We want to add a toenail clipper with a turning cutting head to our range. It's for older people and anyone with stiff hands or a bad back, who can reach their toes but can't twist the wrist to line up an ordinary clipper. The head should turn all the way round on the handle, with at least six settings, and stay where it's set while you cut. It has to take a nail 1.5 mm thick, with an edge at least 12 mm wide. I'd like a comfortable 50 N squeeze to put about 150 N on the nail. Some people will press with 100 N, and nothing may break. Please build in a file for tidying up afterwards.

It lives in a damp bathroom and travels in a wash bag. Put away, it should be no more than 105 mm long, 40 mm wide and 35 mm thick, and weigh under 40 g. Reckon on ten years of weekly use, say 10,000 squeezes. No loose pieces to lose, please.

We'll make 200,000 a year, and each should leave the factory for no more than 1.50 euros. You know what we are: a small pressing and moulding shop for personal-care tools. Our press dies bend strip along straight lines only, and the assembly bench can give each clipper about one minute of hand work. Tell me early if any of this can't be done.

## Design

**What the toe and the hand ask for**

The head must turn without disturbing the path of the squeeze. I size for two thumb forces: 50 N for an ordinary cut and 100 N for a hard press. The mouth must open to more than 1.5 mm and spring back 10,000 times. The 40 g, the 1.50 euros and the minute of assembly all push towards few pieces.

**Getting the squeeze through a turning head**

A pull along the swivel axis is the same at every head angle. So a post runs down that axis, and a lever on top pulls it up. The post's foot lifts the lower jaw while the handle's nose holds the upper jaw down.

| Choice | Option | Verdict |
|---|---|---|
| Head | Full-length sprung leaves that turn | Nearly as long as the handle; in line, they fill the place where the fingers pull |
| | Two jaws, hinge pin and coil spring | Three more pieces to make and fit |
| | **Short strip folded into a U** | Jaws, hinge and spring in one piece, 34 mm long |
| Lever | Fixed at its working angle | 76 mm from pin to tail at 36° stands 45 mm high; the limit is 35 mm overall |
| | **Turns about the post and flips over** | Lies flat when put away |
| Handle | Zinc casting | About 8 cm³ weighs over 50 g |
| | **Polycarbonate moulding** | About 10 g |
| Head setting | Friction | 15 N of spring × 0.2 × 5 mm is only 15 N mm |
| | **Pips in hollows** | The cutting load presses them in harder |

**The folded cutter**

The strip is 1.2 mm thick and 14 mm wide. The post stands 20.2 mm ahead of the fold's centre and the edge 29.6 mm. With 4° between the legs the edges stand about 2 mm apart.

A window 6.5 mm wide in each leg runs into the fold and leaves two 3.75 mm straps. They have 54% of the full strip's stiffness, so less of the squeeze goes into the spring. The fold is made 2° wider than it sits, so it always pulls the post down, by an estimated 14 to 18 N. Shut, the spring is bent 6.4° (0.112 rad) over about 23 mm. That is 0.6 × 0.112 / 23 = 0.3% mean strain, against about 0.7% at yield for hardened 420 steel.

Our dies bend only on straight lines, so the lips are bent straight, by 60°, and the concave edge is ground in afterwards at 30 mm radius. It is 0.83 mm deep. The lower edge stands 0.1 mm back and lands on the upper bevel, so the two apexes don't strike each other.

Two pips, 0.2 mm high, sit in a ring of eight hollows under the nose, which gives 45° steps. The fold's corners sweep a radius of 24.4 mm. The first finger projection starts to curve down at about 27 mm, so the head turns freely.

**The lever that flips over its pin**

Put away, the lever's sole lies flat on the handle, with the pin 3.8 mm above it. Two nibs keep the lever in line. To use it, the user turns it half a turn and lifts it over. The corner of its cheeks is 4.6 mm from the pin, so the post rises about 0.8 mm and then drops back as the sloping front face lands. The spring holds the lever there, 36° above the handle.

The thumb then rocks the lever on a ridge about 10 mm from the pin, measured along the handle. Some 10° of swing lifts the post 1.8 mm and shuts the edges, with the lever still 26° up. The thumb presses about 54 mm beyond the ridge, so 50 N pulls the post with 50 × 54 / 10 = 270 N, and 100 N with 540 N.

A 7 mm ridge arm would give more cutting force, but also about 810 N in the pin at a hard press. The cheeks would then see about 96 × 810 / 540 = 144 MPa, which is where their nylon breaks when moist, and the cutter's lip root is already close to yield at 540 N. So the ridge stands at 10 mm for now and the edge gets too little force. To reach 150 N it must move closer to the pin before release, with cheeks and cutter made to bear the higher pull.

**A plastic neck under 540 N**

The handle bends most under the ridge: 540 N × 10 mm = 5,400 N mm. A neck 17 mm wide and 5.5 mm deep has a section modulus of about 81 mm³ once its edges are rounded, hence 67 MPa. Polycarbonate yields at about 62 and bears about 90 in bending. So the skin yields, and the neck needs a modulus above 87 mm³ before release. At 4.5 mm depth it would see about 100 MPa and fail.

Behind the neck, two projections form the finger scallops. The grip is cored from above, under the lever, so the fingers meet whole faces.

**Pieces and processes**

| Piece | Material | Process | What it asks of the shape |
|---|---|---|---|
| Cutter | Stainless 420 | Progressive die, fold, harden, tumble, grind, passivate | One thickness, straight bends, grinding stock at the edges |
| Body | Polycarbonate | Injection moulding, two-plate tool | Draft of 2 to 3°, no undercuts, cored grip |
| Lever | PA6-GF50 | Injection moulding over the file | 3° draft outside, from 0.8° in fork and coring, coring from below, one side core for the pin's seats |
| Post | Stainless 420 | Cold heading, cross drilling, hardening, blackening | Modest foot, radius at its root |
| Cross pin | Stainless 420 | Cold heading, knurling, hardening, passivating | Chamfered tip |
| Nail file | Stainless 420 | Blanking, coining, hardening, passivating | Shallow teeth, plain border for the mould to shut on |

No piece is bought finished. The file sits in the lever's top, on a level stretch of its tail, and lies open when put away. In the underside it would come up under the thumb, where its teeth may feel rough and at 100 N can break thin skin.

**One minute at the bench**

1. Push the post up through both legs of the cutter.
2. Lower the body over the post until the pips sit.
3. Set the lever, with its moulded-in file, over the post.
4. Squeeze the jaws until the eye lines up, then press in the cross pin.

The pin's knurl grips one cheek and its tip ends blind in the other. There are no screws and no loose spring.

**Check against the brief**

| Target | Verdict |
|---|---|
| Full turn, six settings | Met: eight |
| Setting stays put while cutting | To be tested |
| 1.5 mm nail, 12 mm edge | Met for size: about 2 mm open, 14 mm wide; cutting through 1.5 mm is to be tested |
| 150 N at the edge from 50 N | **Missed.** 270 × 20.2 / 29.6 = 184 N before spring and friction; I expect 96 to 132 N on a 1 mm nail |
| 100 N without breakage | Not shown: the neck yields and other margins are small; neck and cutter must be strengthened, then tested |
| 10,000 squeezes | To be tested, once the neck's 33 MPa at 50 N is checked for fatigue |
| 105 × 40 × 35 mm put away | Met: 91 × 34 × 28.5 mm with the cutter across |
| Under 40 g | Met: 35 g (steel about 16, plastic about 19) |
| File, no loose pieces | File met, moulded in; the cross pin's knurl is only 0.02 mm over its hole in mean diameter, so its hold in moist nylon must be worked out and tested |
| Damp bathroom, wash bag | To be tested; all steel is stainless, but creams and varnish remover can crack polycarbonate, so a grade or another plastic that withstands them must be chosen |
| Straight bends only | Met for fold, lips and file; pips and beads are embossed, so it must be confirmed that our dies can do this |
| One minute of assembly | To be timed |
| 200,000 a year | Served by dies, heading and moulding throughout |
| 1.50 euros | Not costed, which must come before tooling; the one-piece cutter, the handle tool without slides and the moulded-in file serve it |

At 100 N I estimate 96 MPa in the lever's cheeks. Nylon with 30% glass breaks at 100 to 110 when moist, and a snapped lever can cut the thumb. So the lever is moulded with 50% glass, which holds about 140 moist. Weld lines at the pin's seats hold less, so the gate must keep them out of the cheeks' stressed side. It must still be tested moist.

The missed force at the edge must be put right before release. The ridge's shorter arm, the wider swing that then shuts the edges, and the sections of cheeks, neck and cutter have to be worked out together. The model below doesn't have this yet.

Weak spots still to be mended:
- The neck's skin just yields at 100 N. The cutter's lip root comes close to yield, and the rims of its windows and post holes may just reach it, so these sections must grow.
- The front wall of the first finger projection thins to about 1 mm ahead of the coring, which must start further back.

design.py (build123d, millimetres) builds the pieces and their assembly, and ends with product, the parts list, where each made piece names the folder of its shop programs. Its other words: bodies: what moves as one, the first standing still; joins: how the copies of a body hold; joints: a tree, each at 0 in the pose drawn; after: joints that move first; holds_by: the pair that keeps a setting, or hand, or load; stops: copies that meet at the end of a range; followers: pushed along until they touch; order: each copy with the way it comes from, and how far; show: about six seconds of the product at work; stands: false if it is held, hung or bolted down; limbs: a latch, tab or flap that bends as part of its piece; yearly: how many are made in a year; spec: the ratings, loads, sizes and flows of such a product; turn: leaves its place by turning.

FILE: design.py
from math import cos, degrees, hypot, pi, radians, sin, sqrt, tan

from build123d import *


# Cutter: origin on the post's axis, in the top face; the edges point to -y
STRIP, CUTTER_W, BEND_R, K_FACTOR = 1.2, 14, 1.8, 0.43
FOLD_R, FOLD_Y = 3.2, 20.2  # outside of the fold; shut, the legs are parallel and the edges meet in the middle
OPEN = 4  # degrees between the legs at rest
PRELOAD = 2  # degrees that the fold is made wider than it sits
LIP_ANGLE = 60  # the lips are bent steeply on a straight line, not on a curve
EDGE_Y, EDGE_R = -9.4, 30  # the edge is as concave as a straight lip can be ground
EDGE_OFFSET = 0.1  # the lower edge stands back and passes inside the upper one
BEVEL_BACK, BEVEL_STOCK = 1.1, 0.2  # hollow inner bevel, with its axis so far behind the edges, and its stock in their middle
BEAD_Y, BEAD_X = (-3.8, 10.5), 5.25  # the legs' rims are sunk as beads, just inside the edges
BEAD_W, BEAD_H = 1.2, 0.3
WINDOW_W, WINDOW_Y = 6.5, 16  # each leg has a slot, with its round end centred here, that runs on into the fold
HOLE_D, HOLE_RUN = 7, 0.3  # the lower hole is a slot, since that leg swings
CLICKS, CLICK_R, PIP_D, PIP_H = 8, 5.15, 1.2, 0.2  # swivel detent; its pips stand over the rim of the post's foot, where the spring presses

# Body, of smoked polycarbonate: origin on the post's axis, in the top face
BODY_W, BODY_NOSE, BODY_TAIL, TAIL_T = 17, -7, 84.3, 4
BODY_T = 5.5
TAIL_R, TAIL_TURN = 6.8, 25  # the sides close in by so many degrees, to a tip of this radius
TOP_R, UNDER_R = 1.7, 0.8
BODY_PARTING, BODY_DRAFT, GRIP_DRAFT = -2, 2, 3
GRIP_H, BUMP_R = 12.2, (2.6, 1.3)  # depth at the first finger projection, and the radii of both
GUARD = [(29.2, -BODY_T), (31.2, -GRIP_H)]  # the first projection's front stands outside the cutter's sweep
SCALLOPS = [[(35.5, -GRIP_H), (41, -8.2), (51, -6), (59, -6.9), (64.5, -10.2)], [(66, -10.2), (69.5, -6.4), (77, -4.7), (BODY_TAIL + 1, -TAIL_T)]]
STUD_X, STUD_D, STUD_H = 80, 3.8, 0.6
BORE, BORE_CHAMFER = 7, 0.3
TROUGH_X, TROUGH_W, TROUGH_R, GRIP_WALL = (29, 69), 6.4, 0.5, 3.5  # coring under the lever, which leaves the scallops whole
HOLLOW_D, HOLLOW_H = 1.7, 0.25  # what the cutter's pips click into

# Post: origin under its foot
POST_D, POST_TOP = 6.75, 10.2  # its top, above the body; a headed dome has no seam across it
FOOT_D, FOOT_T, FOOT_R = 10, 1.5, 0.25
EYE_D = 3.2  # the cross pin turns in it

# Lever: origin on the cross pin, between the cheeks, on the parting plane
PIN_H, PIN_END, PIN_PLAY = 3.8, -6.3, 0.1  # the pin lies so high above the body; it enters by the far cheek and ends blind in the near one
NIB_Y, NIB_D, NIB_H = 5.4, 1.6, 0.3  # two nibs under the cheeks click into the body when the lever lies in line
TIP, SLOPE, RIDGE_X = (-4.4, 1.6), 36, 6.5  # the wedge's front face rises from TIP to the ridge
HEEL_R, RIDGE_R, WEDGE_R, CHEEK_R, LEVER_DRAFT = 3, 1.5, 0.5, 0.4, 3
NOSE_L, TAIL_L = 12, 10.5  # both ends are half ellipses
ROW_X, ROW_STEP = 5.4, 5
ROWS = [  # half width, bottom, top, radius of the top edge
    (8.6, -4.2, 9.8, 0.6), (8.5, -3.5, 8.8, 0.7), (7.9, -1.9, 7.5, 1.1), (7.1, -1.2, 6.3, 1.8), (6.5, -1.0, 5.6, 2.3),
    (6.2, -1.0, 5.3, 2.4), (6.4, -0.9, 5.2, 2.2), (6.9, -0.7, 5.0, 2.0), (7.6, -0.6, 4.5, 1.7), (8.1, -0.6, 3.8, 1.5),
    (8.3, -0.6, 3.8, 1.4), (8.3, -0.6, 3.8, 1.3), (8.2, -0.6, 3.8, 1.3)]  # the tail's top is level, to bed the file
FORK_W, FORK_STEP = 7.1, 1.5
FORK_BACK = [(8.1, -4.5), (5.2, 10)]  # x, z: the fork deepens downward, so that the post's dome passes
POCKET_X, POCKET_STEP, POCKET_R, RIB_W = 5.2, 6.2, 0.7, 2.6  # coring on both sides of a rib that carries the waist
POCKET = [(6.1, 6.6), (5.8, 5.6), (4.6, 3.6), (3.3, 1.9), (2.9, 1.5), (3.2, 1.6), (3.9, 1.5), (4.6, 1.0)]  # half width, roof
COLLAR_X, COLLAR_R = 3.6, 5.3  # the wall that stays round the fork's end

# Cross pin: origin at its tip
PIN_D, PIN_L, PIN_CHAMFER = 3, 13.5, 0.3
KNURL_D, KNURL_L = 3.12, 2  # mean diameter of the knurl, whose crests bite into the far cheek, outside the rim that bears the load

# Nail file, moulded into the lever's top, away from the thumb
FILE_X, FILE_Z = 60, 4  # its face stands 0.2 proud of the lever
FILE_L, FILE_W, FILE_T = 20, 8, 0.5
WING_R, WING_ANGLE, WING_L = 0.8, 45, 1  # both long edges are turned into the plastic
CUT_W, CUT_H, CUT_PITCH, CUT_ANGLE, CUT_L, CUTS = 0.37, 0.15, 0.4, 20, 7.2, 38  # coined vees, which leave sharp, slanted teeth

NEUTRAL_R = FOLD_R - STRIP + K_FACTOR * STRIP
LIP_Y = EDGE_Y + BEVEL_STOCK / sin(radians(LIP_ANGLE)) + (FOLD_R - STRIP) / tan(radians(LIP_ANGLE)) + BEND_R * tan(radians(LIP_ANGLE / 2))  # start of the lip's bend
LIP_L = (FOLD_R - STRIP - BEND_R * (1 - cos(radians(LIP_ANGLE)))) / sin(radians(LIP_ANGLE))  # from that bend to the level of the edge
PIPS = [(side * CLICK_R * sin(pi / CLICKS), -CLICK_R * cos(pi / CLICKS)) for side in (-1, 1)]
NIBS = [(0, side * NIB_Y) for side in (-1, 1)]
FOLD = Axis((0, FOLD_Y, -FOLD_R), (1, 0, 0))
JAW_L = FOLD_Y - EDGE_Y
HALF_GAP = JAW_L * sin(radians(OPEN / 2))
MOUTH = Location(FOLD.position, (OPEN / 2, 0, 0)) * Pos(Y=-JAW_L * cos(radians(OPEN / 2)))  # midway between the edges; the jaws are ground alike about it
BEVEL_AXIS = MOUTH * Pos(Y=BEVEL_BACK)
BEVEL = [(hypot(BEVEL_BACK + EDGE_R - sqrt(EDGE_R**2 - x**2), HALF_GAP), x) for x in (k * (CUTTER_W + 1) / 16 for k in range(-8, 9))]  # radius, x
BYPASS = 2 * EDGE_OFFSET * BEVEL_BACK / HALF_GAP  # how much further the lower edge rises, until it lands on the upper bevel
CLOSE = OPEN + degrees(BYPASS / JAW_L)
SAG = FOLD_R / cos(radians(OPEN)) - FOLD_R + (FOLD_Y + FOOT_D / 2 - FOOT_R) * tan(radians(OPEN))  # of the lower leg, at the rim of the post's foot
LIFT = SAG + (FOLD_Y - FOOT_D / 2) * tan(radians(CLOSE - OPEN))  # of the post, until the edges meet
CUTTER_Z = FOOT_T + SAG + 2 * FOLD_R
BODY_Z = CUTTER_Z + BODY_T
PIN_Z = BODY_Z + PIN_H
EYE_Z = PIN_Z - (EYE_D - PIN_D) / 2
DOME_Z = BODY_Z + POST_TOP - POST_D / 2
PIN_PLACE = Location((0, PIN_END, 0), (-90, 0, 0))  # in the lever
FILE_PLACE = Location((FILE_X, 0, FILE_Z - FILE_T))  # in the lever
UP = (Align.CENTER, Align.CENTER, Align.MIN)


def half_cutter(hole_run):
    """One jaw before grinding, from the middle of the fold to the lip."""
    with BuildPart() as jaw:
        with BuildSketch(Plane.YZ):
            with BuildLine():
                fold = CenterArc((FOLD_Y, -FOLD_R), FOLD_R - STRIP / 2, OPEN / 2, 90 - OPEN / 2)
                leg = Line(fold @ 1, (LIP_Y, -STRIP / 2))
                bend = JernArc(leg @ 1, leg % 1, BEND_R + STRIP / 2, LIP_ANGLE)
                PolarLine(bend @ 1, LIP_L + STRIP / 2, direction=bend % 1)
            trace(line_width=STRIP)
        extrude(amount=CUTTER_W / 2, both=True)
        # Beads
        for z, mode in ((-STRIP, Mode.ADD), (0, Mode.SUBTRACT)):
            with BuildSketch(Plane.XY.offset(z)):
                with Locations((0, sum(BEAD_Y) / 2)), GridLocations(2 * BEAD_X, 0, 2, 1):
                    SlotOverall(BEAD_Y[1] - BEAD_Y[0] + 2 * BEAD_H, BEAD_W + 2 * BEAD_H, rotation=90)
            extrude(amount=BEAD_H, dir=(0, 0, -1), taper=45, mode=mode)
        # Post hole and window
        with BuildSketch():
            with Locations((0, -hole_run / 2)):
                SlotCenterToCenter(hole_run, HOLE_D, rotation=90) if hole_run else Circle(HOLE_D / 2)
            with Locations((0, WINDOW_Y)):
                Circle(WINDOW_W / 2)
                Rectangle(WINDOW_W, FOLD_Y - WINDOW_Y, align=(Align.CENTER, Align.MIN))
        extrude(amount=-STRIP, mode=Mode.SUBTRACT)
        # The window's other round end wraps into the fold
        rim = [(WINDOW_W / 2 * cos(k * pi / 12), WINDOW_W / 2 * sin(k * pi / 12) / NEUTRAL_R) for k in range(13)]
        for depth in (FOLD_R / 3, FOLD_R + 0.1):
            with BuildSketch(Plane(FOLD.position).rotated((-45, 0, 0)).offset(depth)):
                with BuildLine():
                    end = Spline([(x, depth * tan(turn - pi / 4)) for x, turn in rim])
                    Line(end @ 1, end @ 0)
                make_face()
        loft(mode=Mode.SUBTRACT)
    return jaw.part


def make_cutter():
    upper, lower = half_cutter(0), half_cutter(HOLE_RUN)
    with BuildPart() as cutter:
        add(upper)
        add(lower.mirror(Plane.XY.offset(-FOLD_R)).rotate(FOLD, OPEN))
        # Inner bevels and upright faces, which meet in the edges
        with BuildSketch(Plane(BEVEL_AXIS)):
            with BuildLine():
                bevel = Spline([(x, radius) for radius, x in BEVEL])
                Polyline(bevel @ 1, (BEVEL[-1][1], 0), (BEVEL[0][1], 0), bevel @ 0)
            make_face()
        revolve(axis=Axis(BEVEL_AXIS.position, (1, 0, 0)), mode=Mode.SUBTRACT)
        with Locations(MOUTH * Pos(Y=-EDGE_R)):
            Cylinder(EDGE_R, 2 * FOLD_R, align=UP, mode=Mode.SUBTRACT)
            Cylinder(EDGE_R + EDGE_OFFSET, 2 * FOLD_R, rotation=(180, 0, 0), align=UP, mode=Mode.SUBTRACT)
        # Two embossed pips click into the body
        for z, mode in ((0, Mode.ADD), (-STRIP, Mode.SUBTRACT)):
            with Locations(*[(x, y, z) for x, y in PIPS]):
                Cone(PIP_D / 2 + PIP_H, PIP_D / 2, PIP_H, align=UP, mode=mode)
    return cutter.part


def dome(width, height):
    """A low spherical cap that stands on the origin."""
    with BuildPart() as cap:
        with BuildSketch(Plane.XZ):
            with BuildLine():
                arc = TangentArc((0, height), (width / 2, 0), tangent=(1, 0))
                Polyline(arc @ 1, (0, 0), arc @ 0)
            make_face()
        revolve()
    return cap.part


def make_body():
    half, stud, nib = BODY_W / 2, dome(STUD_D, STUD_H), dome(NIB_D + 0.1, NIB_H + 0.05)
    with BuildPart() as body:
        with BuildSketch(Plane.XY.offset(BODY_PARTING)) as plan:
            with BuildLine():
                tip = JernArc((BODY_TAIL, 0), (0, 1), TAIL_R, 90 - TAIL_TURN)
                flank = JernArc(tip @ 1, tip % 1, (half - (tip @ 1).Y) / (1 - cos(radians(TAIL_TURN))), TAIL_TURN)
                nose = CenterArc((BODY_NOSE + half, 0), half, 90, 90)
                Line(flank @ 1, nose @ 0)
                mirror(about=Plane.XZ)
            make_face()
        extrude(amount=-BODY_PARTING, dir=(0, 0, 1), taper=BODY_DRAFT)
        fillet(body.edges().group_by(Axis.Z)[-1], TOP_R)
        extrude(plan.sketch, amount=GRIP_H, dir=(0, 0, -1), taper=GRIP_DRAFT)
        # Neck and finger scallops
        with BuildSketch(Plane.XZ) as side:
            with BuildLine():
                front, back = (Spline(*points) for points in SCALLOPS)
                Polyline(back @ 1, (BODY_TAIL + 1, 1), (BODY_NOSE - 1, 1), (BODY_NOSE - 1, -BODY_T), *GUARD, front @ 0)
                Line(front @ 1, back @ 0)
            make_face()
            fillet(side.vertices().group_by(Axis.Y)[0], BUMP_R[0])
            fillet(side.vertices().filter_by_position(Axis.X, (front @ 1).X, (back @ 0).X), BUMP_R[1])
            fillet(side.vertices().sort_by_distance(GUARD[0])[0], BUMP_R[0])
        extrude(amount=BODY_W, both=True, mode=Mode.INTERSECT)
        underside = body.edges().filter_by(lambda edge: edge.bounding_box().max.Z < 0.1 - TAIL_T)
        fillet(underside - underside.filter_by(Axis.Y), UNDER_R)
        # The grip is cored from above, down to a floor that follows the scallops
        with BuildSketch():
            with Locations((sum(TROUGH_X) / 2, 0)):
                SlotOverall(TROUGH_X[1] - TROUGH_X[0], TROUGH_W)
        trough = extrude(amount=GRIP_H, dir=(0, 0, -1), taper=BODY_DRAFT, mode=Mode.PRIVATE)
        trough &= extrude(Pos(Z=GRIP_WALL) * side.sketch, amount=BODY_W, both=True, mode=Mode.PRIVATE)
        add(trough, mode=Mode.SUBTRACT)
        cut = body.edges(Select.LAST).filter_by(lambda edge: abs(edge.center().Y) < TROUGH_W / 2 + 0.1)
        fillet(cut.filter_by(lambda edge: edge.bounding_box().min.Z > -0.1 or edge.bounding_box().max.Z < -1), TROUGH_R)
        # Bore, the cutter's ring of hollows and the lever's two
        CounterSinkHole(BORE / 2, BORE / 2 + BORE_CHAMFER, counter_sink_angle=90)
        with Locations((0, 0, -BODY_T)), PolarLocations(CLICK_R, CLICKS, 180 / CLICKS):
            Cone(HOLLOW_D / 2, HOLLOW_D / 2 - HOLLOW_H, HOLLOW_H, align=UP, mode=Mode.SUBTRACT)
        with Locations(*NIBS):
            add(nib, rotation=(180, 0, 0), mode=Mode.SUBTRACT)
        # Low stud at the tail
        with Locations((STUD_X, 0)):
            add(stud)
    return body.part


def make_post():
    with BuildPart() as post:
        Cylinder(FOOT_D / 2, FOOT_T, align=UP)
        Cylinder(POST_D / 2, DOME_Z, align=UP)
        fillet(post.edges().filter_by(GeomType.CIRCLE).filter_by_position(Axis.Z, 0, FOOT_T), FOOT_R)
        with Locations((0, 0, DOME_Z)):
            Sphere(POST_D / 2, arc_size1=0, align=UP)
        # The eye hangs on the cross pin
        with Locations(Location((0, 0, EYE_Z), (90, 0, 0))):
            Hole(EYE_D / 2)
    return post.part


def make_cross_pin():
    with BuildPart() as pin:
        Cylinder(PIN_D / 2, PIN_L, align=UP)
        with Locations((0, 0, PIN_L - KNURL_L)):
            Cylinder(KNURL_D / 2, KNURL_L, align=UP)
            Cone(KNURL_D / 2, PIN_D / 2, PIN_CHAMFER, rotation=(180, 0, 0), align=UP)
        rims = pin.edges().filter_by(GeomType.CIRCLE).sort_by(Axis.Z)
        chamfer([rims[0], rims[-1]], PIN_CHAMFER)
    return pin.part


def on_slope(x):
    """A point of the wedge's front face."""
    return x, TIP[1] + (x - TIP[0]) * tan(radians(SLOPE))


def lever_section(x, half, bottom, top, radius):
    """The lever's outline across x, widest on the parting plane."""
    draft = tan(radians(LEVER_DRAFT))
    side = [(half + bottom * draft, bottom), (half, 0), (half - top * draft, top)]
    with BuildSketch() as section:
        Polygon(*side, *[(-y, z) for y, z in side[::-1]], align=None)
        fillet(section.vertices().group_by(Axis.Y)[-1], radius)
        fillet(section.vertices().group_by(Axis.Y)[0], WEDGE_R)
    return Plane.YZ.offset(x) * section.face()


def lever_end(row, length, keep):
    """A rounded end: half of the row's outline, turned and stretched to the length."""
    turned = revolve(lever_section(0, *row).split(Plane.XZ, keep), Axis.Z, 180)
    return scale(turned, (length / row[0], 1, 1), about=(0, 0, 0))


def lever_pocket():
    """The two slots that core the lever out from below; their sides and ends have draft."""
    sections, leans = [], [2, *[0] * (len(POCKET) - 2), -LEVER_DRAFT]
    for i, ((half, roof), lean) in enumerate(zip(POCKET, leans)):
        with BuildSketch() as section:
            Polygon((half + 0.3, -PIN_H - 1), (half, roof), (RIB_W / 2, roof), (RIB_W / 2 - 0.2, -PIN_H - 1), align=None)
            fillet(section.vertices().group_by(Axis.Y)[-1], POCKET_R)
        sections.append(Location((POCKET_X + i * POCKET_STEP, 0, 0), (0, lean, 0)) * (Plane.YZ * section.face()))
    with BuildPart() as room:
        loft(sections)
        mirror(about=Plane.XZ)
        with Locations((COLLAR_X, 0, 0)):
            Cone(COLLAR_R - 0.1, COLLAR_R + 0.2, 2 * POST_TOP, mode=Mode.SUBTRACT)
    return room.part


def fork_back():
    """The deep, round end of the fork, behind the pin."""
    with BuildPart() as room:
        for (x, z), half in zip(FORK_BACK, (FORK_W / 2 + 0.2, FORK_W / 2 - 0.05)):
            with BuildSketch(Plane.XY.offset(z)):
                with BuildLine():
                    end = ThreePointArc((x - half, -half), (x, 0), (x - half, half))
                    Polyline(end @ 1, (FORK_STEP, half), (FORK_STEP, -half), end @ 0)
                make_face()
        loft()
    return room.part


def pin_hole():
    """The seats of the cross pin in both cheeks, with room at its end."""
    with BuildPart() as room:
        with Locations((0, 0, -2 * PIN_PLAY)):
            Cylinder((PIN_D + PIN_PLAY) / 2, 2 * PIN_L, align=UP)
        chamfer(room.edges().sort_by(Axis.Z)[0], PIN_CHAMFER + PIN_PLAY)
    return PIN_PLACE * room.part


def make_lever():
    sections = [lever_section(ROW_X + i * ROW_STEP, *row) for i, row in enumerate(ROWS)]
    nose = Pos(ROW_X) * lever_end(ROWS[0], NOSE_L, Keep.BOTTOM)
    tail = Pos(ROW_X + (len(ROWS) - 1) * ROW_STEP) * lever_end(ROWS[-1], TAIL_L, Keep.TOP)
    rooms, nib = [fork_back(), lever_pocket(), pin_hole(), FILE_PLACE * file_blank()], dome(NIB_D, NIB_H)
    with BuildPart() as lever:
        loft(sections)
        add([nose, tail])
        # Sole, heel and front face: the lever rolls past centre over heel and tip, and then rocks on the ridge
        with BuildSketch(Plane.XZ) as side:
            ridge = on_slope(RIDGE_X)
            Polygon((TIP[0] + 0.2, -PIN_H), (BODY_TAIL, -PIN_H), (BODY_TAIL, ridge[1]), ridge, TIP, (TIP[0] - 0.05, 0), align=None)
            fillet(side.vertices().sort_by_distance(ridge)[0], RIDGE_R)
            fillet(side.vertices().sort_by_distance((TIP[0], -PIN_H))[0], HEEL_R)
            fillet(side.vertices().sort_by_distance(TIP)[0], WEDGE_R)
        extrude(amount=BODY_W, both=True, mode=Mode.INTERSECT)
        front = lever.faces().filter_by(GeomType.PLANE).sort_by_distance((0, 0, on_slope(0)[1]))[0]
        fillet(front.edges() - front.edges().filter_by(Axis.Y), CHEEK_R)
        # Fork, coring, the pin's seats and the file's bed
        with BuildSketch():
            with Locations((FORK_STEP, 0)):
                Rectangle(NOSE_L, FORK_W, align=(Align.MAX, Align.CENTER))
        extrude(amount=POST_TOP, both=True, taper=-1, mode=Mode.SUBTRACT)
        add(rooms, mode=Mode.SUBTRACT)
        with Locations(*[(x, y, -PIN_H) for x, y in NIBS]):
            add(nib, rotation=(180, 0, 0))
    return lever.part


def file_blank(wing=WING_L):
    """The file without its cuts: a flat face and two wings."""
    with BuildPart() as blank:
        with BuildSketch(Plane.YZ):
            with BuildLine():
                face = Line((0, FILE_T / 2), (FILE_W / 2, FILE_T / 2))
                bend = JernArc(face @ 1, face % 1, WING_R + FILE_T / 2, -WING_ANGLE)
                PolarLine(bend @ 1, wing, direction=bend % 1)
            trace(line_width=FILE_T)
            mirror(about=Plane.YZ)
        extrude(amount=FILE_L / 2, both=True)
    return blank.part


def make_nail_file(wing=WING_L):
    blank = file_blank(wing)
    with BuildPart() as nail_file:
        add(blank)
        with BuildSketch(Plane.XY.offset(FILE_T)):
            with GridLocations(CUT_PITCH / cos(radians(CUT_ANGLE)), 0, CUTS, 1):
                Rectangle(CUT_L, CUT_W, rotation=90 - CUT_ANGLE)
        extrude(amount=CUT_H, dir=(0, 0, -1), taper=45, mode=Mode.SUBTRACT)
    return nail_file.part


if __name__ == "__main__":
    assembly = Compound(children=[
        Location((0, 0, BODY_Z)) * make_body(),  # Body-1
        Location((0, 0, CUTTER_Z)) * make_cutter(),  # Cutter-1
        Location() * make_post(),  # Post-1
        Location((0, 0, PIN_Z)) * make_lever(),  # Lever-1
        Location((0, 0, PIN_Z)) * PIN_PLACE * make_cross_pin(),  # Cross pin-1
        Location((0, 0, PIN_Z)) * FILE_PLACE * make_nail_file(),  # Nail file-1
    ])

# Lever angles: pushed down over the body's nose, raised for use, and pressed until the edges meet
OVER_NOSE, READY, SHUT = -17.5, 180 - SLOPE, 154.1

product = {
    "name": "Swivel-head nail clipper",
    "yearly": 200000,
    "pieces": {
        "Body": {"folder": "body", "material": "PC", "finish": "#38322e plastic"},
        "Cutter": {"folder": "cutter", "material": "stainless steel 420", "finish": "polished stainless steel"},
        "Post": {"folder": "post", "material": "stainless steel 420", "finish": "blackened steel"},
        "Lever": {"folder": "lever", "material": "PA6-GF50", "finish": "#2b2c2f plastic"},
        "Nail file": {"folder": "nail_file", "material": "stainless steel 420", "finish": "stainless steel"},
        "Cross pin": {"folder": "cross_pin", "material": "stainless steel 420", "finish": "stainless steel"},
    },
    "bodies": {"frame": ["Body-1"], "cutter": ["Cutter-1"], "post": ["Post-1"], "lever": ["Lever-1", "Cross pin-1", "Nail file-1"]},
    "joins": [["Cross pin-1", "Lever-1", "press"], ["Lever-1", "Nail file-1", "overmould"]],
    "joints": [
        # Between two clicks the upper jaw also dips by the height of its pips
        {"name": "swivel", "type": "hinge", "on": "frame", "moves": "cutter", "at": [0, 0, CUTTER_Z], "axis": [0, 0, 1], "holds_by": ["Cutter-1", "Body-1"]},
        # The post turns without end
        {"name": "post", "type": "turn-slide", "on": "frame", "moves": "post", "at": [0, 0, BODY_Z], "axis": [0, 0, 1],
         "range": {"slide": [0, LIFT], "turn": [0, 360]}},
        # No latch holds the lever: the cutter's spring pulls its sole or its front face flat on the body
        {"name": "lever", "type": "hinge", "on": "post", "moves": "lever", "at": [0, 0, PIN_Z], "axis": [0, -1, 0],
         "range": [OVER_NOSE, SHUT], "after": {"post.turn": 180}, "holds_by": ["Lever-1", "Body-1"]},
    ],
    "limbs": [{"name": "jaw", "of": "Cutter-1", "box": [[-CUTTER_W, EDGE_Y - 2, -CUTTER_Z], [CUTTER_W, FOLD_Y, -FOLD_R - 0.2]],
               "at": [0, FOLD_Y, CUTTER_Z - FOLD_R], "axis": [-1, 0, 0], "range": [0, CLOSE]}],
    "stops": [{"joint": "jaw", "at": CLOSE, "between": ["jaw", "Cutter-1"]}],
    "followers": [{"joint": "post.slide", "between": ["Lever-1", "Body-1"], "toward": -1}, {"joint": "jaw", "between": ["jaw", "Post-1"], "toward": -1}],

    "order": [
        {"put": ["Cutter-1"]},
        {"put": ["Post-1"], "from": [0, 0, -1], "travel": 30},
        {"put": ["Body-1"], "from": [0, 0, 1], "travel": 25},
        # The lever is moulded round the file's wings
        {"group": "lever", "steps": [{"put": ["Nail file-1"]}, {"put": ["Lever-1"], "from": [0, 0, -1], "travel": 10}]},
        {"put": ["@lever"], "from": [0, 0, 1], "travel": 15},
        # The jaws are squeezed until the post's eye lines up with the cheeks' holes
        {"put": ["Cross pin-1"], "from": [0, 1, 0], "travel": PIN_L + 2},
    ],

    "show": [{"move": {"swivel": -90}, "seconds": 1}, {"move": {"post.turn": 180}, "seconds": 1}, {"move": {"lever": READY}, "seconds": 1.2},
             *[{"move": {"lever": angle}, "seconds": 0.7} for angle in (SHUT, READY, SHUT, READY)]],
    "stands": False,
    "spec": {"size": [91, 34, 28.5], "grams": 35, "loads": [{"joint": "lever", "newtons": 100}],
             "work": [{"drive": "lever", "by": "finger", "out": "post.slide", "travel": LIFT, "newtons": 250}]},
}
